**Kick-off: air-driven rotary indexing table**

Builders of small drilling, pressing and assembly machines need a bench-top table that carries workpieces from station to station. Many of their machines have compressed air but no free motor axis. We want a pneumatic rotary indexing table for them, 300 a year.

**What it must do**
- 180 mm dial, six stations, always turning the same way.
- Carry 45 kg, balanced, on a tooling plate up to 356 mm across.
- Make 30 indexes a minute at that load, and stop without a blow.
- Take 2.8 kN of downward press thrust.
- Hold station-to-station error at the dial's rim within 0.05 mm.
- Stay at its station if the air fails while it waits there.

**What it must fit**
- Air at 0.5 to 0.7 MPa, filtered and oiled, from one 5/2 valve on the host machine through two 8 mm tubes. No electricity at the table.
- Machine beds with two parallel T-slots 131 mm apart, for M8 or M10 bolts.
- Customers' tooling plates, which centre on a 30 mm collar and take six M6 screws on a 117 mm circle.
- At most 350 × 240 × 115 mm with air fittings, tubes excluded.
- At most 18 kg, so that one person can lift it on to the bed.

**Where it works**
- Beside drills and presses, in chips and oil mist. Any setting must be possible from outside, with the table closed.

**Who makes it**
- A small machine-building workshop. It has no press tools or metal dies, and won't make any for this volume. Fitters assemble by hand; their bench press gives 25 kN.

The designer's answer:

**What the brief asks of the mechanism**

- Inertia: 45 kg on a 356 mm plate is ½ × 45 × 0.178² = 0.71 kg m², or 0.73 with the dial.
- Time: 30 indexes a minute leave 2 s for each.
- Press: 2.8 kN on the axis is pure thrust. Over the 117 mm circle it adds 2.8 kN × 58.5 mm = 164 N m of tilt.
- Air: one valve and two tubes suit one double-acting cylinder. Its two strokes must release, turn, stop and lock the dial.

**1. One cylinder, a rack and a ratchet**

A rotary actuator with a separate locking pin needs a second cylinder and valve, so it loses. A cylinder pushing a 40 mm ratchet lever needs only one valve. Over 64°, though, the lever's end wanders 40 × (1 − cos 32°) = 6 mm sideways, so the cylinder would have to swing, or push through a link. A rack keeps the cylinder fixed and its lever constant.

The bought compact cylinder has a 40 mm bore and 50 mm stroke. It pushes with 628 N at 0.5 MPa and 880 N at 0.7 MPa. A module 2 pinion with 40 teeth has a 40 mm pitch radius, giving 25 and 35 N m. It swings 64°: one 60° step, and 4° for the feed pawl to drop behind the next tooth. That takes 44.7 mm of stroke, so the piston never reaches its front cover.

At a throttled 150 mm/s the dial turns at 3.75 rad/s. With about 22 N m left after friction, the full load gets there in 0.73 × 3.75 / 22 = 0.12 s.

**2. Brake the dial, not the rack**

A ratchet only pushes. If the rack were cushioned, the dial would run ahead with ½ × 0.73 × 3.75² = 5.1 J. A rigid stop 62 mm from the axis that gave 1 mm would see 5.1 kN on average.

So a stop pawl faces against the travel and rides on an arm that swings 10° about the spindle. It catches a tooth 10° before the station. The arm then pushes a bought hydraulic shock absorber 10.8 mm of its 12 mm, until it meets the absorber's fixed stop. The cylinder adds 35 N m × 0.175 rad = 6.1 J, so each stop costs 11.2 J of the absorber's 20. At 30 a minute that is 20 kJ an hour of its 35. Mean braking torque is 11.2 / 0.175 = 64 N m; I allow a peak of 140 N m.

**3. Lock with the same teeth**

At the station the feed pawl presses the dial against the stop pawl, which takes out the play. A holding pawl on the housing drops in behind another tooth, so the dial is also held both ways without air. Near the end of the reset stroke a cam on the feed pawl's carrier lifts the stop pawl, and the absorber's spring swings the arm back.

The index plate is 100 mm across, with six teeth ground on both flanks. Each flank lies square to the line from its pawl's pivot, so load neither lifts the pawl nor jams it. That line passes 46.2 mm from the axis. The feed pawl therefore carries 35 / 0.0462 = 760 N, and the stop pawl peaks at 140 / 0.0462 = 3.0 kN. This bends its 8 mm pin to about 3,030 × 5.5 / 49.7 = 335 MPa, so I make it of hardened tool steel.

The plate is pressed on to the spindle with 0.05 mm nominal interference and keyed. I estimate at least 150 N m of grip and at most 17 kN to press it on.

**4. Send the press thrust straight to the bed**

A thrust bearing under the dial would load the cover. Instead a 51110 sits under the index plate, on the housing's floor. A 6811 ball bearing in the cover and a closed needle bearing in the floor guide the spindle, 58.5 mm apart, so the 164 N m of tilt puts 2.8 kN on each. A 150 N wave spring takes out end play, and no nut has to be set.

**5. Keep the tooth thrust off the rod**

Teeth at 20° push the rack away from the pinion with 880 × tan 20° = 320 N. Two cam followers behind the rack take it. They stand either side of the point where the working tooth force crosses the rod's line. That point lies 8 / tan 20° = 22 mm left of the pitch point, only 1 mm inside the left follower, which therefore takes nearly all the thrust. Friction at the teeth shifts the point: at a coefficient of 0.1 it reaches 8 / tan 14.3° = 31 mm, past that follower, and only the rod end's flat face then resists tipping. For that the rod's push shifts (31 − 23) × tan 14.3° = 2 mm off centre, within the face's 5.7 mm radius. The rack is still to be tested there for tipping. A button-headed rod end floats in a T-slot across the rack, so rod and rack need not be exactly in line.

The rod end screws home against the rod. With a lock nut its length could be set only with the cover off. Instead the back of its 11.3 mm collar is turned to suit each cylinder's drawn-in rod, which keeps the cylinder's own spread out of the overtravel. Those 4° are 2.8 mm of rack. General tolerances can take 0.3 mm of it at the housing, 0.2 at the adapter plate, 0.3 at the rod end and 0.4 at the rack, and I allow 0.9 for carrier, pawl block and pawls: 2.1 mm together. Play takes 0.2 more. The last 0.5 mm is enough, as the feed pawl drops once its nose has passed the tooth.

**6. Closed against chips, set from outside**

The cover's boss rises into a recess under the dial, with 2 mm around it and 1 mm above, and holds a lip seal. The absorber screws through a rib in the rear wall, where its depth and lock nut can be reached. The centre screw covers the one grease nipple.

**Making, at 300 a year**

- Housing and cover: sand-cast iron, then milled. A housing from solid would start as 181 × 206 × 72 mm, 21 kg of steel. Casting needs patterns but no metal dies, and asks for draft and rounded corners.
- Spindle, index plate, pinion: 16MnCr5, turned, then toothed or keyseated, case-hardened and ground.
- Rack, carrier, stop arm, pawl block: C45, milled. Rack teeth and back, and the arm's anvil, are induction-hardened.
- Pawls and pins: O1 tool steel, hardened and ground.
- Dial: C45, turned, ground on top, nickel-plated.
- Adapter plate: S235, milled. Nameplate: stainless sheet, laser-cut.
- Rod end: C45, turned. Thrust washers: phosphor bronze, turned. Pawl springs: coiled wire.
- Bought: cylinder, two meter-out throttles with 8 mm elbows, absorber, bearings, followers, seal, wave spring, nipple, key, screws, nuts, circlips, dowels and grooved pins.

There are no cables. Both air ports are at the front, and their tube sockets point left.

**Assembly**

1. Press dowels, stop pin and lower bearing into the housing. Lay in the stop arm with its pawl, then the thrust bearing's lower washer and balls.
2. Join carrier, pinion, needle bearings and feed pawl.
3. Fit the dial's dowel, grease nipple, upper bearing, washers and pinion group to the spindle. Add the key, press on the index plate and the thrust bearing's upper washer, and lower the group in.
4. Screw down the holding pawl's block and the followers. Measure how far the cylinder's drawn-in rod stands out, and turn the back of the rod end's collar to suit. Hang the rod end in the rack's slot, and lower the rack into mesh.
5. Fit the cylinder on its adapter plate. Turn the rod end home against the rod, with thread lock.
6. Fit the absorber, and grease the ratchet. Add wave spring, cover with seal, dial, throttles and nameplate.
7. With air on, back the absorber out until the holding pawl drops in at all six stations, then a tenth of a turn more. Lock it.

For service, the dial and cover lift off and expose the ratchet.

**Check against the brief**

- 180 mm dial, six stations, one direction: met.
- 45 kg at 30 a minute: to be tested. The two strokes take 0.6 s at full speed; I expect about 35 a minute.
- Stop without a blow: missed on paper. At 0.7 MPa and full load the absorber sees an equivalent 2 × 11.2 / 0.233² ≈ 413 kg, just over its 410. Springy air may raise the energy to about 14 J, but only through a faster dial, which lowers that mass. Slower throttling raises it: at 100 mm/s, which should still give 30 a minute, a stop costs ½ × 0.73 × 2.5² + 6.1 = 8.4 J, and the mass is 2 × 8.4 / 0.155² ≈ 700 kg. The absorber must give way to one rated for that as well as for a bare dial, with 100 mm/s as the slowest setting allowed. It may take a larger thread and a wider rib; whether it then clears the carrier's cam and the rear bench bolt is to be checked. The model below still lacks this change, and can't be released without it.
- 2.8 kN thrust: met on the axis, where the 51110 bears about 75 kN at rest; to be tested over the 117 mm circle.
- 0.05 mm at the rim: to be tested. Flanks within 0.008 mm can differ by 0.016, which is 0.031 at the rim.
- Locked without air at a station: met, with an estimated 0.15 mm of play at the teeth. At the rim that is 0.15 × 90 / 46.2 = 0.29 mm, so the 0.05 mm is held only with air on. Whether it must also hold without air is to be asked of the buyer; if so, the holding pawl needs a closer fit. From the stop pawl's lift to its next catch the dial isn't held forward, and if the air fails between stations it can also turn back to the last one.
- One valve, two 8 mm tubes, no electricity: met. Cylinder and throttles are rated for 1 MPa, against 0.7 supplied, and the cylinder's NBR seals suit oiled air.
- Bed: met, with four open slots 11 mm wide, 131 mm apart. The front bolts must stand 2 to 4 mm out from the slots' ends, so that their heads clear the wall.
- Tooling plates: met. The collar stands 3 mm above the dial, and its edge is rounded by only 0.5 mm, which leaves 3 − 0.5 = 2.5 mm straight. A bore with a 1 mm chamfer still centres on 1.5 mm of that. A 2.5 mm rounding would leave 0.5 mm, and plates would need a sharp-edged bore.
- Envelope: met, 316 × 214 × 101 mm of the 350 × 240 × 115 allowed.
- Mass: about 15 kg, to be weighed.
- Chips and oil mist: to be tested.
- Setting from outside: met. The absorber and the throttles are set from outside, and the rod end's fixed length leaves nothing to set inside. A new cylinder needs a rod end turned to suit it.
- Workshop limits: no press tools or metal dies, met; 25 kN press, estimated 17, to be tested.

One more weak spot: on the reset stroke the tooth force crosses the rod's line outside the followers, 19 mm beyond the right one. Only friction, pawl springs and the carrier's own inertia load the rack then, but the point stays open. How hard the rack tips into the pinion must be worked out; if the teeth can bind, the right follower must move out and the rack grow to reach it.

design.py (build123d, millimetres) builds the pieces and their assembly, and ends with product, the parts list, where each made piece names the folder of its shop programs. Its other words: bodies: what moves as one, the first standing still; joins: how the copies of a body hold; joints: a tree, each at 0 in the pose drawn; after: joints that move first; holds_by: the pair that keeps a setting, or hand, or load; stops: copies that meet at the end of a range; couples: gears, screws, belts and cables; followers: pushed along until they touch; springs: their two ends; order: each copy with the way it comes from, and how far; show: about six seconds of the product at work; stands: false if it is held, hung or bolted down; mounted: what a wall, door or bench holds; carries: the load of its use; yearly: how many are made in a year; spec: the ratings, loads, sizes and flows of such a product; drives: what moves each axis; tools: tool points with their payload; tolerances: datums, sizes and fits that matter, by piece. Part 1 of 2:

FILE: design.py
"""Pneumatic rotary indexing table: 180 mm dial, six stations, rack and pawl, with a cushioned stop that locks the dial."""

import math

from build123d import *


# Screws: head diameter, head height, key, pitch, clearance hole, counterbore
CAP = {4: (7, 4, 3, 0.7, 4.5, 8), 6: (10, 6, 5, 1, 6.6, 11), 10: (16, 10, 8, 1.5, 11, 16.5)}
LEAD = 0.5  # lead-in chamfer
DRILL_POINT = 140
SLIP = 0.02  # play of a pilot, off the shaft
PRESS = 0.02  # interference of a bearing seat
K5 = 0.01  # oversize of a journal in a thin ring, within k5
DOWEL_OVER, DOWEL_TIGHT = 0.01, -0.01  # m6 pins; their seats are H7 in the housing's walls, and undersize in its floor and in steel
DOWEL_FIT, DOWEL_PLAY, DOWEL_LOOSE = 0.02, 0.04, 0.06  # oversize of a hole that slips over a pin: alone; in cover, adapter plate and dial; beside the pinion's pilot

# Housing
HALF = 89  # half the width, axis to front face, and radius of the round rear
CORNER_R = 3
WALL_TOP = 72
WALL = 10
FLOOR = 11
ROOM_CORNER_R = 25
DRAFT, ROOM_DRAFT, CAST_R = 1, 1.5, 3
LEFT_FACE, LEFT_LEDGE = -88, 20
FOOT_H, FOOT_HALF, FOOT_FRONT, FOOT_CORNER_R = 15, 90.5, 109, 7
FOOT_REAR = 97  # the rear bench bolts clear the shock absorber
SLOT_X, SLOT_W, SLOT_DEEP = 65.5, 11, 17  # for M8 or M10 bench bolts
RIB_X, RIB_START, RIB_FACE, RIB_TOP, SPANNER_ROOM = (42, 76), 38, 62, 50, 14  # through the rear wall, for the shock absorber
HUB_D, HUB_TOP, KNOCK_OUT_D, SEAT_D, SEAT_Z = 51, 14, 21, 72, 9  # round the lower bearing, and the trough of the thrust bearing
ARM_BORE, ARM_PLAY, RIDGE_TOP, LAND_D = 80, 0.12, 21, 100  # the stop arm swings on a ridge and its land
RIDGE_D = ARM_BORE - ARM_PLAY
PAD_TOP, PAD_AT, PAD_SIZE = 13, (55, -42), (32, 54)  # under the stop arm on the right, and under the pawl block on the left
PEDESTAL_X, PEDESTAL_HALF, PEDESTAL_Y, PEDESTAL_TOP = -10, 23, -53, 44  # under the rack and its rollers, which straddle the tooth force's line
RACK_WAY_D = 32

# Cover
COVER_T, COVER_GAP = 5, 0.2
COVER_TOP = WALL_TOP + COVER_T
COVER_BOSS_D, COVER_LIP_D, COVER_LIP_T = 90, 64, 1.5
CORNER_SCREWS = [(-82, -62), (-60, -84), (60, -84), (82, -62)]
RIM_R, RIM_SCREW_ANGLES, RIM_DOWEL_ANGLES = 83.5, (10, 65, 115, 170), (30, 150)
SINK_D = 9.2  # for ISO 10642 M4
DOWEL_D, DOWEL_L, DOWEL_POSITION = 5, 16, 0.03  # ISO 8734

# Nameplate
LABEL_W, LABEL_H, LABEL_T, LABEL_Z, LABEL_EDGE = 110, 51, 0.8, 45.5, 4
LABEL_PIN_D, LABEL_PIN_L, LABEL_HOLE_D, LABEL_DRILLED = 3, 6, 3.3, 7

# Dial
DIAL_D, DIAL_T, DIAL_TOP, DIAL_EDGE = 180, 17, 95, 1
RECESS_D, RECESS_DEEP = 94, 5
STATIONS = 6
FIXTURE_R, FIXTURE_START, FIXTURE_DEEP, FIXTURE_MOUTH = 58.5, 45, 10, 7  # M6, blind
HUB_SCREW_R, HUB_DOWEL_ANGLE, HUB_DOWEL_D, HUB_DOWEL_L, HUB_DOWEL_MOUTH = 21.5, 135, 6, 20, 7.6
SINK_M6 = 6.5  # depth of a counterbore
DIAL_BOTTOM = DIAL_TOP - DIAL_T
DIAL_SEAT = DIAL_BOTTOM + RECESS_DEEP

# A wave spring on the upper bearing's outer ring holds the spindle down on the thrust bearing, and the spindle's foot floats in a closed needle bearing.
# Those two are packed with grease for life. Bearings and seal: bore, outside, width
LOWER, UPPER, THRUST, NEEDLE, SEAL = (20, 26, 12), (55, 72, 9), (50, 70, 14), (40, 47, 12), (55, 72, 8)
LOWER_Z, UPPER_Z = HUB_TOP - LOWER[2], 62
WAVE_D, WAVE_BORE, WAVE_T, WAVE_H, WAVES = 71.5, 64, 0.5, 1.5, 5  # 150 N at this height, 3.5 high when free
SEAL_Z = UPPER_Z + UPPER[2] + WAVE_H + COVER_LIP_T
COVER_BOSS_TOP = SEAL_Z + SEAL[2]
UPPER_JOURNAL, UPPER_SEAT, THRUST_SPIGOT = UPPER[0] + K5, UPPER[1] + SLIP, THRUST[0] + PRESS
LOWER_SEAT, NEEDLE_SEAT = LOWER[1] - 1.5 * PRESS, NEEDLE[1] - 1.5 * PRESS

# Index plate: pressed on to the spindle, which holds 150 N m at the least, and keyed
PLATE_D, PLATE_T, PLATE_SPIGOT, PLATE_HUB_D, PLATE_L, PLATE_BORE, PLATE_TIGHT = 100, 9, 2, 46, 17, 30, 0.05
PLATE_Z = SEAT_Z + THRUST[2]
PLATE_TOP = PLATE_Z + PLATE_T
KEY_W, KEY_H, KEY_L, KEY_SUNK, KEYWAY_DEEP, KEY_PLAY = 8, 7, 14, 4, 3.3, 0.02  # DIN 6885 A
KEY_Z = PLATE_TOP - 1 - KEY_L / 2
NOTCH_R, TOOTH_EDGE = 2.1, 0.5
FLANK_PLACE = 0.008  # which is 0.016 at the dial's rim

# Pinion, thrust washers and rack
MODULE, TEETH, PRESSURE, BACKLASH = 2, 40, 20, 0.08
PITCH_R, PITCH = MODULE * TEETH / 2, math.pi * MODULE
WASHER_D, WASHER_BORE, WASHER_T, END_PLAY = 54, 40.2, 1.5, 0.2
PINION_Z = PLATE_TOP + WASHER_T
PINION_HUB_D, CARRIER_T, FACE_W, PINION_SCREW_R = 54, 7, 18, 31.5
PINION_L = CARRIER_T + FACE_W
RING_ANGLES, SINK_M4 = (60, 120, 180, 240, 300), 5  # five screws; the dowel stands at 0
MESH_HOLE_D, MESH_HOLE_ANGLE = 2, 270 + 180 / TEETH  # leads grease from between the needle bearings into the mesh
NEEDLE_SUNK = 0.2
STEP, OVERTRAVEL = 360 / STATIONS, 4
SWING = STEP + OVERTRAVEL
TRAVEL = math.radians(SWING) * PITCH_R
RACK_L, RACK_DEPTH, RACK_H, RACK_START, RACK_GAPS = 108, 20, 18, -40, range(-3, 11)
RACK_LEDGE_GAP = 0.2
SLOT_LIP, SLOT_NECK, SLOT_HEAD, SLOT_T = 6, 8.6, 13, 5  # a T-slot across the rack's end: the rod end floats in it, so rod and rack needn't be in line
BUTTON_D, BUTTON_NECK, BUTTON_PLAY, BUTTON_CLEAR, BUTTON_FLATS, BUTTON_STUD = 12.4, 8, 0.1, 1, 10, 12
ROLLER_D, ROLLER_W, ROLLER_X, STUD_D, STUD_L, STUD_SHANK = 19, 11, 13, 8, 20, 10  # CF8: the plain shank sits in a reamed seat above the thread
ROLLER_POSITION = 0.05  # sets the depth of the mesh, which has 0.22 to spare

# Spindle
SPINDLE_END, PLATE_LEAD = 3.8, (0.3, 1)
COLLAR_D, SEAL_LEAD = 60, (0.7, 2)
COLLAR_Z = PINION_Z + PINION_L + WASHER_T + END_PLAY
PILOT_D, PILOT_TOP, PILOT_R, BOSS_D, BOSS_TOP = 30, 98, 0.5, 22, 101
CENTRE_TAPPED, NIPPLE_Z, NIPPLE_L = 19, 67, 5.5  # the centre screw is the cap of the table's one grease nipple
GALLERY_D, GALLERY_END, CROSS_D, CROSS_ANGLE = 6, 43, 2.5, 30
CROSS_Z = PINION_Z + PINION_L / 2

# The ratchet: three pawls work on six teeth that have a ground flank on each side.
# The feed pawl, on the carrier, pushes a tooth. The stop pawl faces the other way, and rides on an arm that swings about the spindle.
# It catches the next tooth CUSHION degrees before the station, whether the dial is pushed or has run ahead, and the shock absorber
# brings arm and dial to rest on its fixed stop. The holding pawl then drops in, and the dial is locked both ways, with air or without.
# In the last sixth of the reset stroke the carrier's cam lifts the stop pawl, and the absorber's spring swings the arm back.
# Carrier, block and arm share the sizes below, and stand turned by these angles at a station; the arm and its pawl are mirrored
FEED_TURN, ARM_TURN, CUSHION = 49, -100, 10
BLOCK_TURN = FEED_TURN + STEP
PIVOT, NOSE_WAY = (-10, 60), 230
PAWL_T, PAWL_HUB_R, NOSE_R, TIP_R, NOSE_PLAY = 10, 8, 30, 3, 0.04
NOTCH_CORNER, RAMP, HEEL = 5, 22, 15  # from the line through pivot and nose
NOSE_TOP, BACK, BACK_L = -7, 35, 10
TAIL_TOP, TAIL_FRONT = 14, -3
TRIP_H, TRIP_FROM, PAWL_LIFT = 17, 14, 20  # the stop pawl's nose stands up to the carrier's cam
PIN_D, PIN_PLAY, PAWL_FLOAT, PIN_END = 8, 0.03, 0.3, 1.3
PIN_FOOT_D, PIN_FOOT_L, PIN_TIGHT, PIN_LEAD = 12, 8.8, 0.04, (0.2, 0.5)  # pressed in from the pawl's side, with a sleeve that stops on the face
PIN_FILLET = 0.5  # the foot's shoulder lies as far under that face, so that the pawl clears it
CLIP_GROOVE_D, CLIP_GROOVE_W, CLIP_T = 7.6, 0.9, 0.8  # DIN 471
PIN_GROOVE = PAWL_T + PAWL_FLOAT
PIN_L = PIN_GROOVE + CLIP_GROOVE_W + PIN_END
SPRING_D, SPRING_WIRE, SPRING_COILS, SPRING_FREE, SPRING_ARM = 5, 0.5, 13, 22.5, 9  # EN 10270-1 DH; fine wire, as the swinging pawl bends it too
POCKET_D, PAWL_POCKET, LUG_POCKET, LUG_GAP, LUG = 5.5, 3, 4, 8, 10
SPRING_L = PAWL_POCKET + LUG_GAP + LUG_POCKET
LUG_FACE, SPRING_Y = PIVOT[0] + PAWL_HUB_R + LUG_GAP, PIVOT[1] + SPRING_ARM
LUG_TOP = SPRING_Y + LUG / 2
CARRIER_R, CARRIER_EDGE, CAM_R, CAM_END, THROAT_R = 38, 165, 51, -39, 8.5
ARM_R, ARM_T, ARM_EDGE, ANVIL_R, ANVIL_Y, ANVIL_H = 48, 9.5, 150, 6, 61, 14.5
ANVIL = (LUG_FACE + ANVIL_R, ANVIL_Y)
BLOCK_T = PLATE_Z - PAD_TOP
BLOCK_SCREWS = [(-25, 76), (-42, 67)]
BLOCK_DOWEL = (-2, 69)  # in the line of the pawl's thrust
BLOCK_OUTLINE = [(-20, 51), (18, 53), (18, 74), (-10, 76), (-25, 85), (-52, 72), (-48, 58)]
STOP_D, STOP_L, STOP_IN, STOP_OUT = 6, 20, 11.5, 40  # the block's dowel, and the stop pin that ends the arm's swing back

# Shock absorber, M14 x 1. At full speed 45 kg on a 356 mm plate bring 5.1 J, and the cylinder adds 6.1 J over the cushion: 11 J of its 20.
# Its nose is the stop that sets the stations. With the table closed and air on, it is backed out from outside until the holding pawl
# drops in at all six, then by a tenth of a turn more, and locked
DAMPER_D, DAMPER_L, DAMPER_NOSE_D, DAMPER_STROKE, DAMPER_X, DAMPER_Z = 14, 67, 12.4, 12, 62, 30
PLUNGER_D, PLUNGER_HEAD_D, PLUNGER_HEAD_T, PLUNGER_L, DAMPER_NUT = 4, 7, 4, 30, (17, 5)
DAMPER_TAPPED = RIB_FACE - RIB_START + 8

# Cylinder and adapter plate
AXIS_Y, AXIS_Z = -48, 50
ADAPTER_T, ADAPTER_W, ADAPTER_H, ADAPTER_R = 16, 82, 54, 12
ADAPTER_SCREW_Y, ADAPTER_SCREW_Z, SIGHT_D, SIGHT_X = 33, (-17, 14), 3, 3.5  # from the rod's axis
BARREL, BARREL_L, BARREL_R, BOLT_SQUARE = 52, 100, 4, 40
GROOVE_AT, GROOVE_MOUTH, GROOVE_FLOOR, GROOVE_DEEP = 7, 8, 5, 3
PORT_RIB_W, PORT_RIB_H, PORT_END, PORT_D, PORT_DEEP, AIRWAY_D = 18, 6, 10.5, 9.73, 7.5, 3  # G1/8
BORE, STROKE, ROD_D, ROD_THREAD, ROD_TAPPED, ROD_OUT = 40, 50, 16, 8, 15, 7
END_SEAT_D, END_RING_D, END_RING_AT, END_RING_T, END_SEAT, NOSE_D = 42, 44.5, 1.25, 1.75, 9, 28
PISTON_T, PISTON_HOME, BUMPER_T = 18, 14, 1  # the rear bumper ends the reset stroke
THROTTLE_D, THROTTLE_H, THROTTLE_AXIS, SOCKET_D, SOCKET_END, TUBE_D = 16, 17, 9, 17, 27, 8
CYLINDER_REAR = LEFT_FACE - ADAPTER_T - BARREL_L
ROD_SHOULDER = BARREL_L + ROD_OUT
RACK_BACK = AXIS_Y - RACK_DEPTH / 2
ROLLER_Y = RACK_BACK - ROLLER_D / 2
LEDGE_TOP = AXIS_Z - RACK_H / 2 - RACK_LEDGE_GAP
AIR_MPA, ROD_SPEED = (0.5, 0.7), 150

UP = (Align.CENTER, Align.CENTER, Align.MIN)
DOWN = (Align.CENTER, Align.CENTER, Align.MAX)


def polar(radius, angle):
    return radius * math.cos(math.radians(angle)), radius * math.sin(math.radians(angle))


def turned(point, angle, about=(0, 0)):
    c, s = polar(1, angle)
    return about[0] + point[0] * c - point[1] * s, about[1] + point[0] * s + point[1] * c


def ramp(along):
    """A point of the pawl's underside, which rides over the teeth, measured from the pivot toward the nose."""
    return along, NOTCH_CORNER - (NOSE_R - along) * math.tan(math.radians(RAMP))


def mirrored(point):
    return -point[0], point[1]


def on_pawl(point):
    """From along and across a seated pawl to the frame of its carrier, block or arm."""
    return turned(point, NOSE_WAY, PIVOT)


TIP_CENTRE = (NOSE_R - TIP_R, ramp(NOSE_R - TIP_R)[1] - TIP_R / math.cos(math.radians(RAMP)))
ROOT_R = math.hypot(*on_pawl(TIP_CENTRE)) - TIP_R  # the pawls' tips rest on it
FEED_AT, HOLD_AT = turned(PIVOT, FEED_TURN), turned(PIVOT, BLOCK_TURN)
STOP_AT = turned(mirrored(turned((ARM_R + (STOP_D + DOWEL_OVER) / 2, -STOP_OUT), ARM_EDGE)), ARM_TURN - CUSHION)
DAMPER_Y = turned(mirrored(ANVIL), ARM_TURN)[1] + ANVIL_R
BLOCK_HOLES = [turned(p, BLOCK_TURN) for p in BLOCK_SCREWS]
BLOCK_DOWEL_AT = turned(BLOCK_DOWEL, BLOCK_TURN)
PADS = [PAD_AT, mirrored(PAD_AT)]
RIM_SCREWS = [polar(RIM_R, a) for a in RIM_SCREW_ANGLES]
RIM_DOWELS = [polar(RIM_R, a) for a in RIM_DOWEL_ANGLES]
HUB_SCREWS = [polar(HUB_SCREW_R, 90 * k) for k in range(4)]
HUB_DOWEL = polar(HUB_SCREW_R, HUB_DOWEL_ANGLE)
FIXTURE_HOLES = [polar(FIXTURE_R, FIXTURE_START + k * STEP) for k in range(STATIONS)]
PINION_SCREWS = [polar(PINION_SCREW_R, a) for a in RING_ANGLES]
CARRIER_SCREWS = [turned(p, -FEED_TURN) for p in PINION_SCREWS]
CARRIER_DOWEL = polar(PINION_SCREW_R, -FEED_TURN)
ROLLERS = [(PEDESTAL_X + side * ROLLER_X, ROLLER_Y) for side in (-1, 1)]
ADAPTER_SCREWS = [(side * ADAPTER_SCREW_Y, z) for side in (-1, 1) for z in ADAPTER_SCREW_Z]
ADAPTER_DOWELS = [(side * ADAPTER_SCREW_Y, 0) for side in (-1, 1)]
CYLINDER_SCREWS = [(a * BOLT_SQUARE / 2, b * BOLT_SQUARE / 2) for a in (-1, 1) for b in (-1, 1)]
LABEL_PINS = [(a * (LABEL_W / 2 - LABEL_EDGE), b * (LABEL_H / 2 - LABEL_EDGE)) for a in (-1, 1) for b in (-1, 1)]

LEFT = Plane(origin=(LEFT_FACE, AXIS_Y, AXIS_Z), x_dir=(0, -1, 0), z_dir=(-1, 0, 0))
RIB = Plane(origin=(DAMPER_X, RIB_FACE, DAMPER_Z), x_dir=(-1, 0, 0), z_dir=(0, 1, 0))
FRONT = Plane(origin=(0, -HALF - (WALL_TOP - LABEL_Z) * math.tan(math.radians(DRAFT)), LABEL_Z), x_dir=(1, 0, 0), z_dir=(0, *polar(1, 180 - DRAFT)))


def at(points, z):
    return [(x, y, z) for x, y in points]


def spun(*profile):
    """A solid of revolution about z from (radius, z) corners."""
    with BuildPart() as solid:
        with BuildSketch(Plane.XZ):
            Polygon(*profile, align=None)
        revolve(axis=Axis.Z)
    return solid.part


def hole(d, deep, drill=None, drilled=None, mouth=None):
    """A hole down from z = 0 with a chamfered mouth; a blind one goes on at the drill's size to its point."""
    edge = LEAD if mouth is None else (mouth - d) / 2
    profile = [(0, 0), (d / 2 + edge, 0), *([(d / 2, -edge)] if edge else []), (d / 2, -deep)]
    if drill is None:
        return spun(*profile, (0, -deep))
    point = drill / 2 / math.tan(math.radians(DRILL_POINT / 2))
    return spun(*profile, *([(drill / 2, -deep), (drill / 2, -drilled)] if drill < d else []), (0, -drilled - point))


def tapped(d, deep):
    pitch = CAP[d][3]
    return hole(d, deep, d - pitch, deep + 3 * pitch, d + 0.4)


def reamed(d, deep, fit=0, drilled=None):
    """The step at the reamer's end stops the pin."""
    return hole(d + fit, deep, d - 0.2, drilled or deep + 1)


def counterbored(d, sunk, deep):
    clear, wide = CAP[d][4:]
    return spun((0, 0), (wide / 2, 0), (wide / 2, -sunk), (clear / 2, -sunk), (clear / 2, -deep), (0, -deep))


def drafted(sketch, z0, z1, neutral, angle):
    """A prism that has the sketch's size at the neutral height, and narrows upward by the angle."""
    with BuildPart() as prism:
        extrude(sketch.moved(Location((0, 0, z0))), z1 - z0, dir=(0, 0, 1))
        draft(prism.faces().filter_by(Plane.XY, reverse=True), Plane.XY.offset(neutral), angle)
    return prism.part


def rounded_box(x0, x1, y0, y1, radius):
    with BuildSketch() as box:
        with Locations(((x0 + x1) / 2, (y0 + y1) / 2)):
            RectangleRounded(x1 - x0, y1 - y0, radius)
    return box.sketch


def disc(d, centre=(0, 0)):
    with BuildSketch() as circle:
        with Locations(centre):
            Circle(d / 2)
    return circle.sketch


def level(shape, z):
    return shape.edges().filter_by(lambda e: abs(e.bounding_box().min.Z - z) < 1e-3 and abs(e.bounding_box().max.Z - z) < 1e-3)


def plan(half, corner):
    """Square in front, round behind."""
    with BuildSketch() as outline:
        with BuildLine():
            Polyline((-half, 0), (-half, -half), (half, -half), (half, 0))
            ThreePointArc((half, 0), (0, half), (-half, 0))
        make_face()
        fillet(outline.vertices().group_by(Axis.Y)[0], corner)
    return outline.sketch


def foot_plan():
    with BuildSketch() as foot:
        add(rounded_box(-FOOT_HALF, FOOT_HALF, -FOOT_FRONT, FOOT_REAR, FOOT_CORNER_R))
        with Locations(*[(x, y) for x in (-SLOT_X, SLOT_X) for y in (-FOOT_FRONT, FOOT_REAR)]):
            SlotOverall(2 * SLOT_DEEP, SLOT_W, rotation=90, mode=Mode.SUBTRACT)
        fillet(foot.vertices().filter_by(lambda v: abs(abs(v.X) - SLOT_X) < SLOT_W and (v.Y < 1 - FOOT_FRONT or v.Y > FOOT_REAR - 1)), CAST_R)
    return foot.sketch


def hub_profile(stock):
    """The hub, ridge and land as they are cast."""
    land, hub, high, inside, outside = PAD_TOP + stock, HUB_TOP + stock, RIDGE_TOP + stock, SEAT_D / 2 - stock, ARM_BORE / 2 + stock
    return [(0, FLOOR - 1), (LAND_D / 2 + 3, FLOOR - 1), (LAND_D / 2 + 3 - 1.4 * (land - FLOOR + 1), land), (outside + 2, land), (outside + 0.5, land + 1.5), (outside, high),
            (inside, high), (inside - 0.5, hub + 1.5), (inside - 2, hub), (0, hub)]


def housing_room(stock):
    """The sand inside the housing. Stock is left on the faces that are machined."""
    pad_x, pad_y = PAD_SIZE[0] / 2, PAD_SIZE[1] / 2
    with BuildPart() as room:
        add(drafted(plan(HALF - WALL, ROOM_CORNER_R), FLOOR, WALL_TOP + WALL, WALL_TOP, -ROOM_DRAFT))
        pedestal = rounded_box(PEDESTAL_X - PEDESTAL_HALF, PEDESTAL_X + PEDESTAL_HALF, -HALF - WALL, PEDESTAL_Y, 2 * CAST_R)
        add(drafted(pedestal, 0, PEDESTAL_TOP + 2, PEDESTAL_TOP, ROOM_DRAFT), mode=Mode.SUBTRACT)
        wall_side = room.edges().filter_by(lambda e: abs(abs(e.center().X - PEDESTAL_X) - PEDESTAL_HALF) < 1 and e.center().Y < WALL - HALF + 2 and e.bounding_box().size.Z > WALL)
        fillet(wall_side, CAST_R + 1)
        add(drafted(rounded_box(RIB_X[0], 2 * HALF, RIB_START, 2 * HALF, 8), 0, RIB_TOP, RIB_TOP, ROOM_DRAFT), mode=Mode.SUBTRACT)
        upright = room.edges().filter_by(lambda e: abs(e.bounding_box().size.Z - RIB_TOP + FLOOR) < 0.1 and e.center().Y > 0)
        fillet(upright.filter_by(lambda e: math.hypot(e.center().X, e.center().Y) > HALF - WALL - 3), CAST_R + 1)
        fillet(level(room.part, FLOOR), CAST_R)
        for x, y in PADS:
            add(drafted(rounded_box(x - pad_x, x + pad_x, y - pad_y, y + pad_y, 3 * CAST_R), FLOOR - 1, PAD_TOP + stock, PAD_TOP, 30), mode=Mode.SUBTRACT)
        add(spun(*hub_profile(stock)), mode=Mode.SUBTRACT)
    return room.part


def housing_casting(stock=0):
    top = WALL_TOP + stock
    with BuildPart() as casting:
        add(drafted(plan(HALF, CORNER_R + 1), -stock, top, WALL_TOP, DRAFT))
        add(drafted(rounded_box(*RIB_X, RIB_START, RIB_FACE + 2, CAST_R + 1), 0, RIB_TOP, RIB_TOP, DRAFT))
        fillet(casting.edges().filter_by(lambda e: e.center().Y > RIB_START and abs(math.hypot(e.center().X, e.center().Y) - HALF) < 1 and e.bounding_box().size.Z > FOOT_H), CAST_R + 1)
        with Locations((0, 0, -stock)):
            Box(3 * FOOT_HALF, 3 * FOOT_HALF, FOOT_H + stock, align=UP)
        fillet(level(casting.part, FOOT_H).filter_by(lambda e: e.center().length < 1.45 * FOOT_HALF), CAST_R)
        add(drafted(foot_plan(), -stock, top, 0, DRAFT), mode=Mode.INTERSECT)
        add(housing_room(stock), mode=Mode.SUBTRACT)
    return casting.part


def roller_pocket():
    return rounded_box(PEDESTAL_X - PEDESTAL_HALF - 14, PEDESTAL_X + PEDESTAL_HALF + 14, WALL - HALF - 0.5, PEDESTAL_Y + 9, 8.5)


def rib_flat():
    """On the rib's face, with room for a spanner."""
    return rounded_box(-2 * SPANNER_ROOM, SPANNER_ROOM, -SPANNER_ROOM, SPANNER_ROOM, 8)


def make_housing():
    with BuildPart() as housing:
        add(housing_casting())
        with Locations((LEFT_FACE, 0, LEFT_LEDGE)):
            Box(WALL, 3 * HALF, WALL_TOP, align=(Align.MAX, Align.CENTER, Align.MIN), mode=Mode.SUBTRACT)
        # the stop arm's journal, the thrust bearing's trough and the lower bearing's seat
        add(ring(RIDGE_D, LAND_D, RIDGE_TOP - PAD_TOP, PAD_TOP), mode=Mode.SUBTRACT)
        add(spun((RIDGE_D / 2 - LEAD, RIDGE_TOP), (RIDGE_D / 2, RIDGE_TOP - LEAD), (RIDGE_D / 2, RIDGE_TOP)), mode=Mode.SUBTRACT)
        add(ring(HUB_D, SEAT_D, RIDGE_TOP - SEAT_Z, SEAT_Z), mode=Mode.SUBTRACT)
        with Locations((0, 0, HUB_TOP)):
            add(hole(LOWER_SEAT, LOWER[2]), mode=Mode.SUBTRACT)
            Hole(KNOCK_OUT_D / 2, HUB_TOP)
        # roller seats, and the ledge under the rack
        extrude(roller_pocket().moved(Location((0, 0, PEDESTAL_TOP))), WALL_TOP, mode=Mode.SUBTRACT)
        with Locations((PEDESTAL_X, RACK_BACK - 1, LEDGE_TOP)):
            Box(3 * PEDESTAL_HALF, RACK_DEPTH, WALL, align=(Align.CENTER, Align.MIN, Align.MIN), mode=Mode.SUBTRACT)
        with Locations(*at(ROLLERS, PEDESTAL_TOP)):
            add(hole(STUD_D, STUD_L + 2, STUD_D - 1.2, STUD_L + 6), mode=Mode.SUBTRACT)
        with Locations(*at([STOP_AT, BLOCK_DOWEL_AT], PAD_TOP)):
            add(reamed(STOP_D, STOP_IN, DOWEL_TIGHT, PAD_TOP), mode=Mode.SUBTRACT)
        with Locations(*at(BLOCK_HOLES, PAD_TOP)):
            add(hole(6, PAD_TOP, mouth=6), mode=Mode.SUBTRACT)
        # for the cover
        with Locations(*at(CORNER_SCREWS + RIM_SCREWS, WALL_TOP)):
            add(tapped(4, 9), mode=Mode.SUBTRACT)
        with Locations(*at(RIM_DOWELS, WALL_TOP)):
            add(reamed(DOWEL_D, DOWEL_L - COVER_T + 1), mode=Mode.SUBTRACT)
        # for the adapter plate
        with Locations(LEFT):
            add(hole(RACK_WAY_D, 2.5 * WALL), mode=Mode.SUBTRACT)
            with Locations(*ADAPTER_SCREWS):
                add(tapped(6, 13), mode=Mode.SUBTRACT)
            with Locations(*ADAPTER_DOWELS):
                add(reamed(DOWEL_D, DOWEL_L / 2 + 0.5, drilled=1.5 * WALL), mode=Mode.SUBTRACT)
        # for the shock absorber and the nameplate
        extrude(rib_flat().moved(RIB.location), 2 * WALL, mode=Mode.SUBTRACT)
        with Locations(RIB):
            add(hole(DAMPER_D, DAMPER_TAPPED), mode=Mode.SUBTRACT)
        with Locations(FRONT):
            with Locations(*LABEL_PINS):
                add(hole(LABEL_PIN_D, LABEL_DRILLED, LABEL_PIN_D, LABEL_DRILLED, LABEL_PIN_D), mode=Mode.SUBTRACT)
    return housing.part


def cover_plan():
    with BuildSketch() as outline:
        add(plan(HALF, CORNER_R + 1))
        with Locations((LEFT_FACE + COVER_GAP, 0)):
            Rectangle(WALL, 3 * HALF, align=(Align.MAX, Align.CENTER), mode=Mode.SUBTRACT)
    return outline.sketch


def make_cover():
    r, seal, lip = UPPER_SEAT / 2, SEAL[1] / 2, SEAL_Z - COVER_LIP_T
    with BuildPart() as cover:
        extrude(cover_plan().moved(Location((0, 0, WALL_TOP))), COVER_T)
        chamfer(level(cover.part, COVER_TOP), LEAD)
        with Locations((0, 0, UPPER_Z)):
            Cylinder(COVER_BOSS_D / 2, COVER_BOSS_TOP - UPPER_Z, align=UP)
        add(spun((0, UPPER_Z), (r + LEAD, UPPER_Z), (r, UPPER_Z + LEAD), (r, lip), (COVER_LIP_D / 2, lip), (COVER_LIP_D / 2, SEAL_Z), (seal, SEAL_Z),
                 (seal, COVER_BOSS_TOP - LEAD), (seal + LEAD, COVER_BOSS_TOP), (0, COVER_BOSS_TOP)), mode=Mode.SUBTRACT)
        with Locations(*at(CORNER_SCREWS, COVER_TOP)):
            Hole(CAP[4][4] / 2)
        with Locations(*at(RIM_SCREWS, COVER_TOP)):
            add(hole(CAP[4][4], COVER_T, mouth=SINK_D), mode=Mode.SUBTRACT)
        with Locations(*[Location(p, (180, 0, 0)) for p in at(RIM_DOWELS, WALL_TOP)]):
            add(hole(DOWEL_D + DOWEL_PLAY, COVER_T), mode=Mode.SUBTRACT)
    return cover.part


def adapter_plan():
    top = COVER_TOP - AXIS_Z
    with BuildSketch() as outline:
        with Locations((0, top)):
            Rectangle(ADAPTER_W, ADAPTER_H, align=(Align.CENTER, Align.MAX))
        fillet(outline.vertices().group_by(Axis.Y)[0], ADAPTER_R)
        fillet(outline.vertices().group_by(Axis.Y)[-1], 1)
    return outline.sketch


def make_adapter_plate():
    """About the rod's axis; z = 0 lies on the housing."""
    with BuildPart() as plate:
        extrude(adapter_plan(), ADAPTER_T)
        chamfer(level(plate.part, ADAPTER_T), LEAD)
        with Locations((0, 0, ADAPTER_T)):
            add(hole(NOSE_D, ADAPTER_T), mode=Mode.SUBTRACT)
            with Locations(*ADAPTER_SCREWS):
                add(counterbored(6, SINK_M6, ADAPTER_T), mode=Mode.SUBTRACT)
        with Locations(*[Location(p, (180, 0, 0)) for p in at(CYLINDER_SCREWS, 0)]):
            add(counterbored(6, SINK_M6, ADAPTER_T), mode=Mode.SUBTRACT)
        with Locations(*[Location(p, (180, 0, 0)) for p in at(ADAPTER_DOWELS, 0)]):
            add(reamed(DOWEL_D, DOWEL_L / 2 + 1, DOWEL_PLAY), mode=Mode.SUBTRACT)
        with Locations(*[Location((side * BOLT_SQUARE / 2, COVER_TOP - AXIS_Z, SIGHT_X), (-90, 0, 0)) for side in (-1, 1)]):
            Hole(SIGHT_D / 2, 3)  # sight holes over the upper cylinder screws
    return plate.part


def label_plan():
    return rounded_box(-LABEL_W / 2, LABEL_W / 2, -LABEL_H / 2, LABEL_H / 2, 2)


def make_nameplate():
    with BuildPart() as plate:
        with BuildSketch():
            add(label_plan())
            with Locations(*LABEL_PINS):
                Circle(LABEL_HOLE_D / 2, mode=Mode.SUBTRACT)
        extrude(amount=LABEL_T)
    return plate.part


def dial_profile():
    r, bore = DIAL_D / 2, PILOT_D / 2
    return [(bore, DIAL_TOP), (bore, DIAL_SEAT + LEAD), (bore + LEAD, DIAL_SEAT), (RECESS_D / 2, DIAL_SEAT), (RECESS_D / 2, DIAL_BOTTOM),
            (r - DIAL_EDGE, DIAL_BOTTOM), (r, DIAL_BOTTOM + DIAL_EDGE), (r, DIAL_TOP - DIAL_EDGE), (r - DIAL_EDGE, DIAL_TOP)]


def make_dial():
    with BuildPart() as dial:
        add(spun(*dial_profile()))
        with Locations(*at(HUB_SCREWS, DIAL_TOP)):
            add(counterbored(6, SINK_M6, DIAL_T), mode=Mode.SUBTRACT)
        with Locations((*HUB_DOWEL, DIAL_TOP)):
            add(hole(HUB_DOWEL_D + DOWEL_PLAY, DIAL_T, mouth=HUB_DOWEL_MOUTH), mode=Mode.SUBTRACT)
        with Locations(*at(FIXTURE_HOLES, DIAL_TOP)):
            add(hole(6, FIXTURE_DEEP, 5, FIXTURE_DEEP + 3, FIXTURE_MOUTH), mode=Mode.SUBTRACT)
    return dial.part


def spindle_profile():
    """(radius, z) from the lower end up; the pilot's edge is then rounded."""
    low, seat, track, barrel, pilot, boss = LOWER[0] / 2, (PLATE_BORE + PLATE_TIGHT) / 2, NEEDLE[0] / 2, UPPER_JOURNAL / 2, (PILOT_D - SLIP) / 2, BOSS_D / 2
    step = PLATE_TOP - PLATE_L
    return [(0, SPINDLE_END), (low - LEAD, SPINDLE_END), (low, SPINDLE_END + LEAD), (low, step), (seat - PLATE_LEAD[0], step), (seat, step + PLATE_LEAD[1]),
            (seat, PLATE_TOP), (track - LEAD, PLATE_TOP), (track, PLATE_TOP + LEAD), (track, COLLAR_Z),
            (COLLAR_D / 2, COLLAR_Z), (COLLAR_D / 2, UPPER_Z), (barrel, UPPER_Z), (barrel, DIAL_SEAT - SEAL_LEAD[1]), (barrel - SEAL_LEAD[0], DIAL_SEAT), (pilot, DIAL_SEAT),
            (pilot, PILOT_TOP), (boss, PILOT_TOP), (boss, BOSS_TOP - LEAD), (boss - LEAD, BOSS_TOP), (0, BOSS_TOP)]


KEY_SEAT = Plane(origin=(PLATE_BORE / 2 - KEY_SUNK, 0, KEY_Z), x_dir=(0, 0, 1), z_dir=(1, 0, 0))


def key_plan(play=0):
    with BuildSketch() as outline:
        SlotOverall(KEY_L + play, KEY_W + play)
    return outline.sketch


def make_spindle():
    head = BOSS_TOP - CAP[10][1]
    with BuildPart() as spindle:
        add(spun(*spindle_profile()))
        fillet(level(spindle.part, PILOT_TOP).sort_by(SortBy.RADIUS)[-1], PILOT_R)
        with Locations((0, 0, BOSS_TOP)):
            Hole(CAP[10][5] / 2, CAP[10][1])
        with Locations((0, 0, head)):
            Hole(5, CENTRE_TAPPED)
            Hole((10 - CAP[10][3]) / 2, head - NIPPLE_Z)
        with Locations((0, 0, NIPPLE_Z)):
            add(hole(GALLERY_D, NIPPLE_L + 1, GALLERY_D - 0.2, NIPPLE_Z - GALLERY_END, GALLERY_D), mode=Mode.SUBTRACT)
        with Locations(Rotation(0, 0, CROSS_ANGLE) * Location((0, 0, CROSS_Z), (0, 90, 0))):
            Cylinder(CROSS_D / 2, NEEDLE[0], align=UP, mode=Mode.SUBTRACT)  # grease to the needle bearings
        with Locations(*at(HUB_SCREWS, DIAL_SEAT)):
            add(tapped(6, 12), mode=Mode.SUBTRACT)
        with Locations((*HUB_DOWEL, DIAL_SEAT)):
            add(reamed(HUB_DOWEL_D, HUB_DOWEL_L / 2 + 1, DOWEL_TIGHT), mode=Mode.SUBTRACT)
        extrude(key_plan().moved(KEY_SEAT.location), KEY_H, mode=Mode.SUBTRACT)
    return spindle.part


def flanks(stock=0):
    """The back and the front of the tooth that the stop pawl holds, each from outside the rim to under the root. They stand square to their pawls."""
    ends = [on_pawl((NOSE_R + NOSE_PLAY - stock, across)) for across in (-PAWL_HUB_R, PAWL_HUB_R)]
    return [turned(p, FEED_TURN + 2 * STEP) for p in ends], [turned(mirrored(p), ARM_TURN) for p in ends]


def index_plan(stock=0):
    back, front = flanks(stock)
    with BuildSketch() as outline:
        with PolarLocations(0, STATIONS):
            Polygon(*back, *front[::-1], align=None)
        Circle(PLATE_D / 2, mode=Mode.INTERSECT)
        Circle(ROOT_R)
        for radius, corner in ((ROOT_R, NOTCH_R), (PLATE_D / 2, TOOTH_EDGE)):
            fillet(outline.vertices().filter_by(lambda v: abs(math.hypot(v.X, v.Y) - radius) < 1e-3), corner)
    return outline.sketch


def index_plate_profile():
    bore, hub, spigot, low, step = PLATE_BORE / 2, PLATE_HUB_D / 2, THRUST_SPIGOT / 2, PLATE_TOP - PLATE_L, PLATE_Z - PLATE_SPIGOT
    return [(bore + LEAD, PLATE_TOP), (bore, PLATE_TOP - LEAD), (bore, low + LEAD), (bore + LEAD, low), (hub - LEAD, low), (hub, low + LEAD), (hub, step),
            (spigot - LEAD, step), (spigot, step + LEAD), (spigot, PLATE_Z), (PLATE_D / 2, PLATE_Z), (PLATE_D / 2, PLATE_TOP)]


def make_index_plate():
    with BuildPart() as plate:
        add(spun(*index_plate_profile()[:-2], (SEAT_D / 2, PLATE_Z), (SEAT_D / 2, PLATE_TOP)))
        with BuildSketch(Plane.XY.offset(PLATE_Z)):
            add(index_plan())
            Circle(THRUST[0] / 2 + 5, mode=Mode.SUBTRACT)
        extrude(amount=PLATE_T)
        Box(PLATE_BORE / 2 + KEYWAY_DEEP, KEY_W + KEY_PLAY, PLATE_TOP, align=(Align.MIN, Align.CENTER, Align.MIN), mode=Mode.SUBTRACT)
    return plate.part


def tooth_gap():
    """The gap between two involute teeth, the first of which stands on +x."""
    base, root, tip = PITCH_R * math.cos(math.radians(PRESSURE)), PITCH_R - 1.25 * MODULE, PITCH_R + 1.1 * MODULE

    def involute(radius):
        angle = math.acos(base / radius)
        return math.degrees(math.tan(angle) - angle)

    half = math.degrees((PITCH + 2 * BACKLASH) / 4 / PITCH_R) - involute(PITCH_R)
    radii = [base + 0.4 + k * (tip - base - 0.4) / 5 for k in range(6)]
    flanks = [[polar(r, 180 / TEETH + side * (half + involute(r))) for r in radii] for side in (-1, 1)]
    floor = [polar(root, 180 / TEETH + side * half / 2) for side in (-1, 1)]
    with BuildSketch() as gap:
        with BuildLine():
            Spline(*flanks[0])
            Spline(*flanks[1])
            Line(flanks[0][-1], flanks[1][-1])
            Polyline(flanks[0][0], *floor, flanks[1][0])
        make_face()
    return gap.sketch


def pinion_profile():
    bore, hub, tip = NEEDLE_SEAT / 2, (PINION_HUB_D - SLIP) / 2, PITCH_R + MODULE
    return [(bore + LEAD, PINION_L), (bore, PINION_L - LEAD), (bore, LEAD), (bore + LEAD, 0), (hub - LEAD, 0), (hub, LEAD), (hub, CARRIER_T),
            (tip - LEAD, CARRIER_T), (tip, CARRIER_T + LEAD), (tip, PINION_L - LEAD), (tip - LEAD, PINION_L)]


def make_pinion():
    with BuildPart() as pinion:
        add(spun(*pinion_profile()))
        with BuildSketch():
            with PolarLocations(0, TEETH):
                add(tooth_gap())
        extrude(amount=PINION_L, mode=Mode.SUBTRACT)
        with Locations(*at(PINION_SCREWS, PINION_L)):
            add(counterbored(4, SINK_M4, FACE_W), mode=Mode.SUBTRACT)
        with Locations((PINION_SCREW_R, 0, PINION_L)):
            add(hole(DOWEL_D + DOWEL_LOOSE, FACE_W), mode=Mode.SUBTRACT)
        with Locations(Rotation(0, 0, MESH_HOLE_ANGLE) * Location((0, 0, PINION_L / 2), (0, 90, 0))):
            Cylinder(MESH_HOLE_D / 2, 2 * PITCH_R, align=UP, mode=Mode.SUBTRACT)
    return pinion.part


def lug_plan():
    return rounded_box(LUG_FACE, LUG_FACE + LUG, LUG_TOP - LUG, LUG_TOP, 1)


def spring_pocket(z):
    return Location((LUG_FACE, SPRING_Y, z), (0, -90, 0))


def arm_corners(hub, edge, throat):
    """An arm round pivot and lug: it leaves a circle of radius hub by the tangent at the angle edge, and returns to one of radius throat."""
    start, side = polar(hub, edge), LUG_FACE + 2 * ANVIL_R
    return [start, (start[0] + (LUG_TOP - start[1]) / math.tan(math.radians(edge - 90)), LUG_TOP), (side, LUG_TOP), (side, math.sqrt(throat**2 - side**2))]


def carrier_plan():
    arm, cam = arm_corners(CARRIER_R, CARRIER_EDGE, CAM_R), polar(CAM_R, CAM_END)
    foot = polar(CARRIER_R, CAM_END - math.degrees(math.acos(CARRIER_R / CAM_R)))
    with BuildSketch() as outline:
        with BuildLine():
            Polyline(*arm)
            ThreePointArc(arm[-1], (CAM_R, 0), cam)
            Line(cam, foot)
            ThreePointArc(foot, polar(CARRIER_R, 225), arm[0])
        make_face()
        for corner, radius in ((arm[1], 12), (arm[2], 2), (arm[3], THROAT_R), (cam, 6)):
            fillet(outline.vertices().sort_by_distance((*corner, 0))[0], radius)
    return outline.sketch


def make_carrier():
    with BuildPart() as carrier:
        extrude(carrier_plan(), CARRIER_T)
        extrude(lug_plan(), -LUG)
        with Locations((0, 0, CARRIER_T)):
            add(hole(PINION_HUB_D, CARRIER_T), mode=Mode.SUBTRACT)
            with Locations(*CARRIER_SCREWS):
                add(hole(4, CARRIER_T, mouth=4.4), mode=Mode.SUBTRACT)
            with Locations(CARRIER_DOWEL):
                add(hole(DOWEL_D + DOWEL_TIGHT, CARRIER_T), mode=Mode.SUBTRACT)
        with Locations(Location((*PIVOT, 0), (180, 0, 0))):
            add(hole(PIN_FOOT_D, CARRIER_T), mode=Mode.SUBTRACT)
        with Locations(spring_pocket(-PAWL_FLOAT - PAWL_T / 2)):
            add(hole(POCKET_D, LUG_POCKET, mouth=POCKET_D), mode=Mode.SUBTRACT)
    return carrier.part


def block_plan():
    with BuildSketch() as outline:
        Polygon(*BLOCK_OUTLINE, align=None)
        for x, y in BLOCK_OUTLINE:
            fillet(outline.vertices().sort_by_distance((x, y, 0))[0], 2 if y == LUG_TOP else 7)
    return outline.sketch


def make_pawl_block():
    with BuildPart() as block:
        extrude(block_plan(), BLOCK_T)
        extrude(lug_plan().moved(Location((0, 0, BLOCK_T))), LUG)
        with Locations(*at(BLOCK_SCREWS, BLOCK_T)):
            Hole(CAP[6][4] / 2, BLOCK_T)
        with Locations(Location((*BLOCK_DOWEL, 0), (180, 0, 0))):
            add(hole(STOP_D + DOWEL_FIT, BLOCK_T), mode=Mode.SUBTRACT)
        with Locations((*PIVOT, BLOCK_T)):
            add(hole(PIN_FOOT_D, BLOCK_T), mode=Mode.SUBTRACT)
        with Locations(spring_pocket(BLOCK_T + PAWL_T / 2)):
            add(hole(POCKET_D, LUG_POCKET, mouth=POCKET_D), mode=Mode.SUBTRACT)
    return block.part


def stop_arm_plan():
    arm = [mirrored(p) for p in arm_corners(ARM_R, ARM_EDGE, ARM_R)]
    with BuildSketch() as outline:
        with BuildLine():
            Polyline(*arm[::-1])
            ThreePointArc(arm[0], (0, -ARM_R), arm[-1])
        make_face()
        for corner, radius in ((arm[1], 12), (arm[2], ANVIL_R), (arm[3], THROAT_R)):
            fillet(outline.vertices().sort_by_distance((*corner, 0))[0], radius)
    return outline.sketch


def anvil_plan():
    """The pawl's spring sits in its flat side. Its round corner meets the shock absorber, so the plunger takes no side load."""
    with BuildSketch() as outline:
        with Locations((-LUG_FACE, LUG_TOP)):
            Rectangle(2 * ANVIL_R, LUG_TOP - ANVIL_Y + ANVIL_R, align=(Align.MAX, Align.MAX))
        fillet(outline.vertices().group_by(Axis.X)[-1], 1)
        fillet(outline.vertices().group_by(Axis.X)[0], ANVIL_R)
    return outline.sketch


def make_stop_arm():
    with BuildPart() as arm:
        extrude(stop_arm_plan(), ARM_T, dir=(0, 0, 1))
        extrude(anvil_plan(), ARM_T + ANVIL_H)
        with Locations(Location((0, 0, 0), (180, 0, 0))):
            add(hole(ARM_BORE, ARM_T), mode=Mode.SUBTRACT)
        with Locations((*mirrored(PIVOT), ARM_T)):
            add(hole(PIN_FOOT_D, ARM_T), mode=Mode.SUBTRACT)
        with Locations(Location((-LUG_FACE, SPRING_Y, ARM_T + PAWL_T / 2), (0, 90, 0))):
            add(hole(POCKET_D, LUG_POCKET, mouth=POCKET_D), mode=Mode.SUBTRACT)
    return arm.part


def pawl_plan(stock=0):
    """About the pivot. The nose lies flat on its flank, square to the line from the pivot, so that load neither lifts nor jams it."""
    heel, nose = ramp(HEEL), NOSE_R + stock
    throat = polar(PAWL_HUB_R, math.degrees(math.atan2(heel[1], heel[0]) + math.acos(PAWL_HUB_R / math.hypot(*heel))))
    throat, heel, tip, top, back = (turned(p, NOSE_WAY) for p in (throat, heel, ramp(nose), (nose, NOSE_TOP), turned((-BACK_L, 0), BACK, (NOSE_R, NOSE_TOP))))
    with BuildSketch() as outline:
        with BuildLine():
            Polyline(top, back, (TAIL_FRONT, TAIL_TOP), (PAWL_HUB_R, TAIL_TOP), (PAWL_HUB_R, 0))
            RadiusArc((PAWL_HUB_R, 0), throat, PAWL_HUB_R)
            Polyline(throat, heel, tip, top)
        make_face()
        for corner, radius in ((tip, TIP_R), (heel, 5.5), (top, 1), (back, 3), ((TAIL_FRONT, TAIL_TOP), 5), ((PAWL_HUB_R, TAIL_TOP), 1)):
            fillet(outline.vertices().sort_by_distance((*corner, 0))[0], radius)
    return outline.sketch


def make_pawl():
    with BuildPart() as pawl:
        extrude(pawl_plan(), PAWL_T, dir=(0, 0, 1))
        with Locations((0, 0, PAWL_T)):
            add(hole(PIN_D, PAWL_T), mode=Mode.SUBTRACT)
        with Locations(Location((PAWL_HUB_R, SPRING_ARM, PAWL_T / 2), (0, 90, 0))):
            add(hole(POCKET_D, PAWL_POCKET, mouth=POCKET_D), mode=Mode.SUBTRACT)
    return pawl.part


def make_stop_pawl():
    with BuildPart() as pawl:
        extrude(pawl_plan(), TRIP_H, dir=(0, 0, 1))
        with Locations(Location((*polar(TRIP_FROM, NOSE_WAY), PAWL_T), (0, 0, NOSE_WAY))):
            Box(2 * NOSE_R, 2 * NOSE_R, TRIP_H, align=(Align.MAX, Align.CENTER, Align.MIN), mode=Mode.SUBTRACT)
        with Locations((0, 0, PAWL_T)):
            add(hole(PIN_D, PAWL_T), mode=Mode.SUBTRACT)
        with Locations(Location((PAWL_HUB_R, SPRING_ARM, PAWL_T / 2), (0, 90, 0))):
            add(hole(POCKET_D, PAWL_POCKET, mouth=POCKET_D), mode=Mode.SUBTRACT)
        mirror(about=Plane.YZ, mode=Mode.REPLACE)
    return pawl.part


def pin_profile():
    """z = 0 is the pawl's face of carrier, block or arm; the shoulder's inside corner is then rounded."""
    seat, journal, end = (PIN_FOOT_D + PIN_TIGHT) / 2, (PIN_D - PIN_PLAY) / 2, -PIN_FILLET - PIN_FOOT_L
    return [(0, end), (seat - PIN_LEAD[0], end), (seat, end + PIN_LEAD[1]), (seat, -PIN_FILLET), (journal, -PIN_FILLET),
            (journal, PIN_L - LEAD), (journal - LEAD, PIN_L), (0, PIN_L)]


def make_pawl_pin():
    with BuildPart() as pin:
        add(spun(*pin_profile()))
        fillet(level(pin.part, -PIN_FILLET).sort_by(SortBy.RADIUS)[0], PIN_FILLET)
        add(ring(CLIP_GROOVE_D, PIN_FOOT_D, CLIP_GROOVE_W, PIN_GROOVE), mode=Mode.SUBTRACT)
    return pin.part


def make_pawl_spring():
    return ring(SPRING_D - 2 * SPRING_WIRE, SPRING_D, SPRING_L)


def make_thrust_washer():
    return ring(WASHER_BORE, WASHER_D, WASHER_T)


def make_rack():
    """About the rod's axis; x = 0 lies at the pitch point when the dial is locked."""
    lean, pitch_line = math.tan(math.radians(PRESSURE)), RACK_DEPTH / 2 - MODULE
    half = PITCH / 4 + BACKLASH / 2
    with BuildPart() as rack:
        with Locations((RACK_START, 0, 0)):
            Box(RACK_L, RACK_DEPTH, RACK_H, align=(Align.MIN, Align.CENTER, Align.CENTER))
        with BuildSketch():
            with Locations(*[(k * PITCH, pitch_line) for k in RACK_GAPS]):
                Polygon(*[(side * (half + y * lean), y) for side, y in ((-1, MODULE), (-1, -1.25 * MODULE), (1, -1.25 * MODULE), (1, MODULE))], align=None)
        extrude(amount=RACK_H, both=True, mode=Mode.SUBTRACT)
        for start, long, high in ((0, SLOT_LIP, SLOT_NECK), (SLOT_LIP, SLOT_T, SLOT_HEAD)):
            with Locations((RACK_START + start, 0, 0)):
                Box(long, RACK_DEPTH, high, align=(Align.MIN, Align.CENTER, Align.CENTER), mode=Mode.SUBTRACT)
    return rack.part


BUTTON_HEAD = BUTTON_CLEAR + SLOT_LIP + BUTTON_PLAY
BUTTON_END = BUTTON_CLEAR + SLOT_LIP + SLOT_T
BUTTON_COLLAR = RACK_START - BUTTON_CLEAR - CYLINDER_REAR - TRAVEL - ROD_SHOULDER  # home against the rod; its back is turned to suit each cylinder
STUD_END, STUD_RELIEF = -BUTTON_COLLAR - BUTTON_STUD, (6.2, 2)  # diameter, width


def rod_end_profile():
    """z = 0 is the collar's face toward the rack. The head pushes on the floor of the T-slot, and pulls on its lips."""
    r, neck, stud, relief = BUTTON_D / 2, BUTTON_NECK / 2, ROD_THREAD / 2, STUD_RELIEF[0] / 2
    return [(0, STUD_END), (stud - 1, STUD_END), (stud, STUD_END + 1), (stud, -BUTTON_COLLAR - STUD_RELIEF[1]), (relief, -BUTTON_COLLAR - STUD_RELIEF[1]), (relief, -BUTTON_COLLAR), (r, -BUTTON_COLLAR),
            (r, 0), (neck, 0), (neck, BUTTON_HEAD), (r, BUTTON_HEAD), (r, BUTTON_END - LEAD), (r - LEAD, BUTTON_END), (0, BUTTON_END)]


def make_rod_end():
    with BuildPart() as end:
        add(spun(*rod_end_profile()))
        with Locations((-BUTTON_FLATS, 0, 0), (BUTTON_FLATS, 0, 0)):
            Box(BUTTON_FLATS, BUTTON_D, BUTTON_COLLAR, align=DOWN, mode=Mode.SUBTRACT)  # spanner flats
    return end.part


# Bought parts


def ring(bore, outside, high, z=0):
    return spun((bore / 2, z), (outside / 2, z), (outside / 2, z + high), (bore / 2, z + high))


def hexagon(flats, high, z=0):
    """A hexagon with its corners turned off at 30 degrees."""
    drop = flats * 0.06
    with BuildPart() as prism:
        with BuildSketch(Plane.XY.offset(z)):
            RegularPolygon(flats / 2, 6, major_radius=False)
        extrude(amount=high)
        add(spun((0, z), (0.48 * flats, z), (0.6 * flats, z + drop), (0.6 * flats, z + high - drop), (0.48 * flats, z + high), (0, z + high)), mode=Mode.INTERSECT)
    return prism.part


def shank(d, length):
    return (0, -length), (d / 2 - 0.1 * d, -length), (d / 2, 0.1 * d - length)


def make_cap_screw(d, length):
    head, high, key = CAP[d][:3]
    with BuildPart() as screw:
        add(spun(*shank(d, length), (d / 2, 0), (head / 2, 0), (head / 2, 0.9 * high), (0.45 * head, high), (0, high)))
        with BuildSketch(Plane.XY.offset(high)):
            RegularPolygon(key / 2, 6, major_radius=False)
        extrude(amount=-0.55 * high, mode=Mode.SUBTRACT)
    return screw.part

def make_pan_screw():
    with BuildPart() as screw:
        add(spun(*shank(4, 12), (2, 0), (4, 0), (4, 3.1), (0, 3.1)))
        fillet(level(screw.part, 3.1), 1.7)
        with BuildSketch(Plane.XY.offset(3.1)):
            Rectangle(4.4, 1)
            Rectangle(1, 4.4)
        extrude(amount=-2, mode=Mode.SUBTRACT)
    return screw.part


def make_sunk_screw():
    with BuildPart() as screw:
        add(spun(*shank(4, 12), (2, -2.48), (4.48, 0), (0, 0)))
        with BuildSketch():
            RegularPolygon(1.25, 6, major_radius=False)
        extrude(amount=-1.8, mode=Mode.SUBTRACT)
    return screw.part


def make_nut(d, flats, high):
    with BuildPart() as nut:
        add(hexagon(flats, high))
        Hole(d / 2)
    return nut.part


def make_dowel(d, length):
    r = (d + DOWEL_OVER) / 2
    return spun((0, 0), (0.45 * d, 0), (r, 0.2 * d), (r, length - 0.08 * d), (0.42 * d, length), (0, length))


def make_label_pin():
    over_grooves = LABEL_PIN_D + 2 * PRESS
    with BuildPart() as pin:
        add(spun(*shank(over_grooves, LABEL_PIN_L), (over_grooves / 2, 0), (2.6, 0), (2.6, 1.8), (0, 1.8)))
        fillet(level(pin.part, 1.8), 1.7)
    return pin.part


def make_shaft_circlip():
    inner = CLIP_GROOVE_D / 2
    with BuildPart() as clip:
        with BuildSketch():
            with Locations((0, 0.3)):
                Circle(inner + 1.2)
            with Locations((-2.1, -0.6 * inner), (2.1, -0.6 * inner)):
                Rectangle(2.4, inner + 3.2, align=(Align.CENTER, Align.MAX))
            Circle(inner + 3.2, mode=Mode.INTERSECT)
            Circle(inner, mode=Mode.SUBTRACT)
            Rectangle(1.8, 3 * inner, align=(Align.CENTER, Align.MAX), mode=Mode.SUBTRACT)
            with Locations((-2.1, -5.4), (2.1, -5.4)):
                Circle(0.6, mode=Mode.SUBTRACT)
        extrude(amount=CLIP_T)
    return clip.part


def make_key():
    with BuildPart() as key:
        extrude(key_plan(), KEY_H)
        chamfer(level(key.part, 0) + level(key.part, KEY_H), 0.3)
    return key.part


def make_wave_spring():
    rise = (WAVE_H - WAVE_T) / 2
    edges = [Edge.make_spline([(*polar(d / 2, a), rise + polar(rise, WAVES * a)[0]) for a in range(0, 360, 5)], periodic=True) for d in (WAVE_BORE, WAVE_D)]
    with BuildPart() as spring:
        extrude(Face.make_surface_from_curves(*edges), WAVE_T, dir=(0, 0, 1))
    return spring.part


def make_damper_body():
    """z = 0 is the fixed stop."""
    r, nose, head, rod = DAMPER_D / 2, DAMPER_NOSE_D / 2, PLUNGER_HEAD_D / 2 + 0.2, PLUNGER_D / 2 + 0.02
    with BuildPart() as body:
        add(spun((head, 0), (nose, 0), (nose, 3), (r, 4), (r, DAMPER_L - 0.8), (r - 0.8, DAMPER_L), (0, DAMPER_L), (0, PLUNGER_L + 1), (rod, PLUNGER_L + 1), (rod, PLUNGER_HEAD_T + 1), (head, PLUNGER_HEAD_T + 1)))
        with BuildSketch(Plane.XY.offset(DAMPER_L)):
            RegularPolygon(2.5, 6, major_radius=False)
        extrude(amount=-4, mode=Mode.SUBTRACT)
    return body.part


def make_damper_plunger():
    head, rod = PLUNGER_HEAD_D / 2, PLUNGER_D / 2
    return spun((0, 0), (head - 0.3, 0), (head, 0.3), (head, PLUNGER_HEAD_T), (rod, PLUNGER_HEAD_T), (rod, PLUNGER_L), (0, PLUNGER_L))


def make_inner_ring(size):
    bore, outside, wide = size
    with BuildPart() as inner:
        add(ring(bore, bore + 0.3 * (outside - bore), wide))
        chamfer(inner.edges().filter_by(GeomType.CIRCLE).group_by(SortBy.RADIUS)[0], 0.3)
        with Locations((0, 0, wide / 2)):
            Torus((bore + outside) / 4, 0.14 * (outside - bore) + 0.03, mode=Mode.SUBTRACT)
    return inner.part


def make_outer_ring(size, balls):
    """With its balls and both seals."""
    bore, outside, wide = size
    step = 0.3 * (outside - bore)
    with BuildPart() as outer:
        add(ring(outside - step, outside, wide))
        chamfer(outer.edges().filter_by(GeomType.CIRCLE).group_by(SortBy.RADIUS)[-1], 0.3)
        for z in (0.4, wide - 1.2):
            add(ring(bore + step + 0.1, outside - step, 0.8, z))
        with Locations((0, 0, wide / 2)):
            with PolarLocations((bore + outside) / 4, balls):
                Sphere(0.14 * (outside - bore), rotation=(0, 0, 180))
    return outer.part


THRUST_BALL, THRUST_BALLS = 7.9, 21


def make_thrust_race(bore, outside):
    with BuildPart() as race:
        add(ring(bore, outside, (THRUST[2] - 0.55 * THRUST_BALL) / 2))
        chamfer(level(race.part, 0), 0.6)
        with Locations((0, 0, THRUST[2] / 2 + 0.02 * THRUST_BALL - 0.02)):
            Torus((THRUST[0] + THRUST[1]) / 4, 0.52 * THRUST_BALL, mode=Mode.SUBTRACT)
    return race.part


def make_thrust_balls():
    middle = (THRUST[0] + THRUST[1]) / 2
    with BuildPart() as balls:
        add(ring(middle - 1.16 * THRUST_BALL, middle + 1.16 * THRUST_BALL, 0.35 * THRUST_BALL, -0.175 * THRUST_BALL))
        with PolarLocations(middle / 2, THRUST_BALLS):
            Sphere(THRUST_BALL / 2)
    return balls.part


def make_needle_cup(size, closed=False):
    bore, outside, wide = size
    with BuildPart() as cup:
        add(ring(bore + 1, outside, wide))
        fillet(cup.edges().filter_by(GeomType.CIRCLE).group_by(SortBy.RADIUS)[-1], 0.8)
        add(ring(bore, outside - 2, wide - 2, 1), mode=Mode.SUBTRACT)
        if closed:
            Cylinder(bore / 2 + 1, 1, align=UP)
    return cup.part


def make_needles(size, count):
    bore, outside, wide = size
    needle = (outside - bore) / 2 - 1
    middle = bore + needle
    with BuildPart() as needles:
        add(ring(middle - 0.4 * needle, middle + 0.5 * needle, wide - 2.2, 1.1))
        with Locations((0, 0, wide / 2)):
            with PolarLocations(middle / 2, count):
                Cylinder(needle / 2 - 0.01, wide - 3.6)
    return needles.part
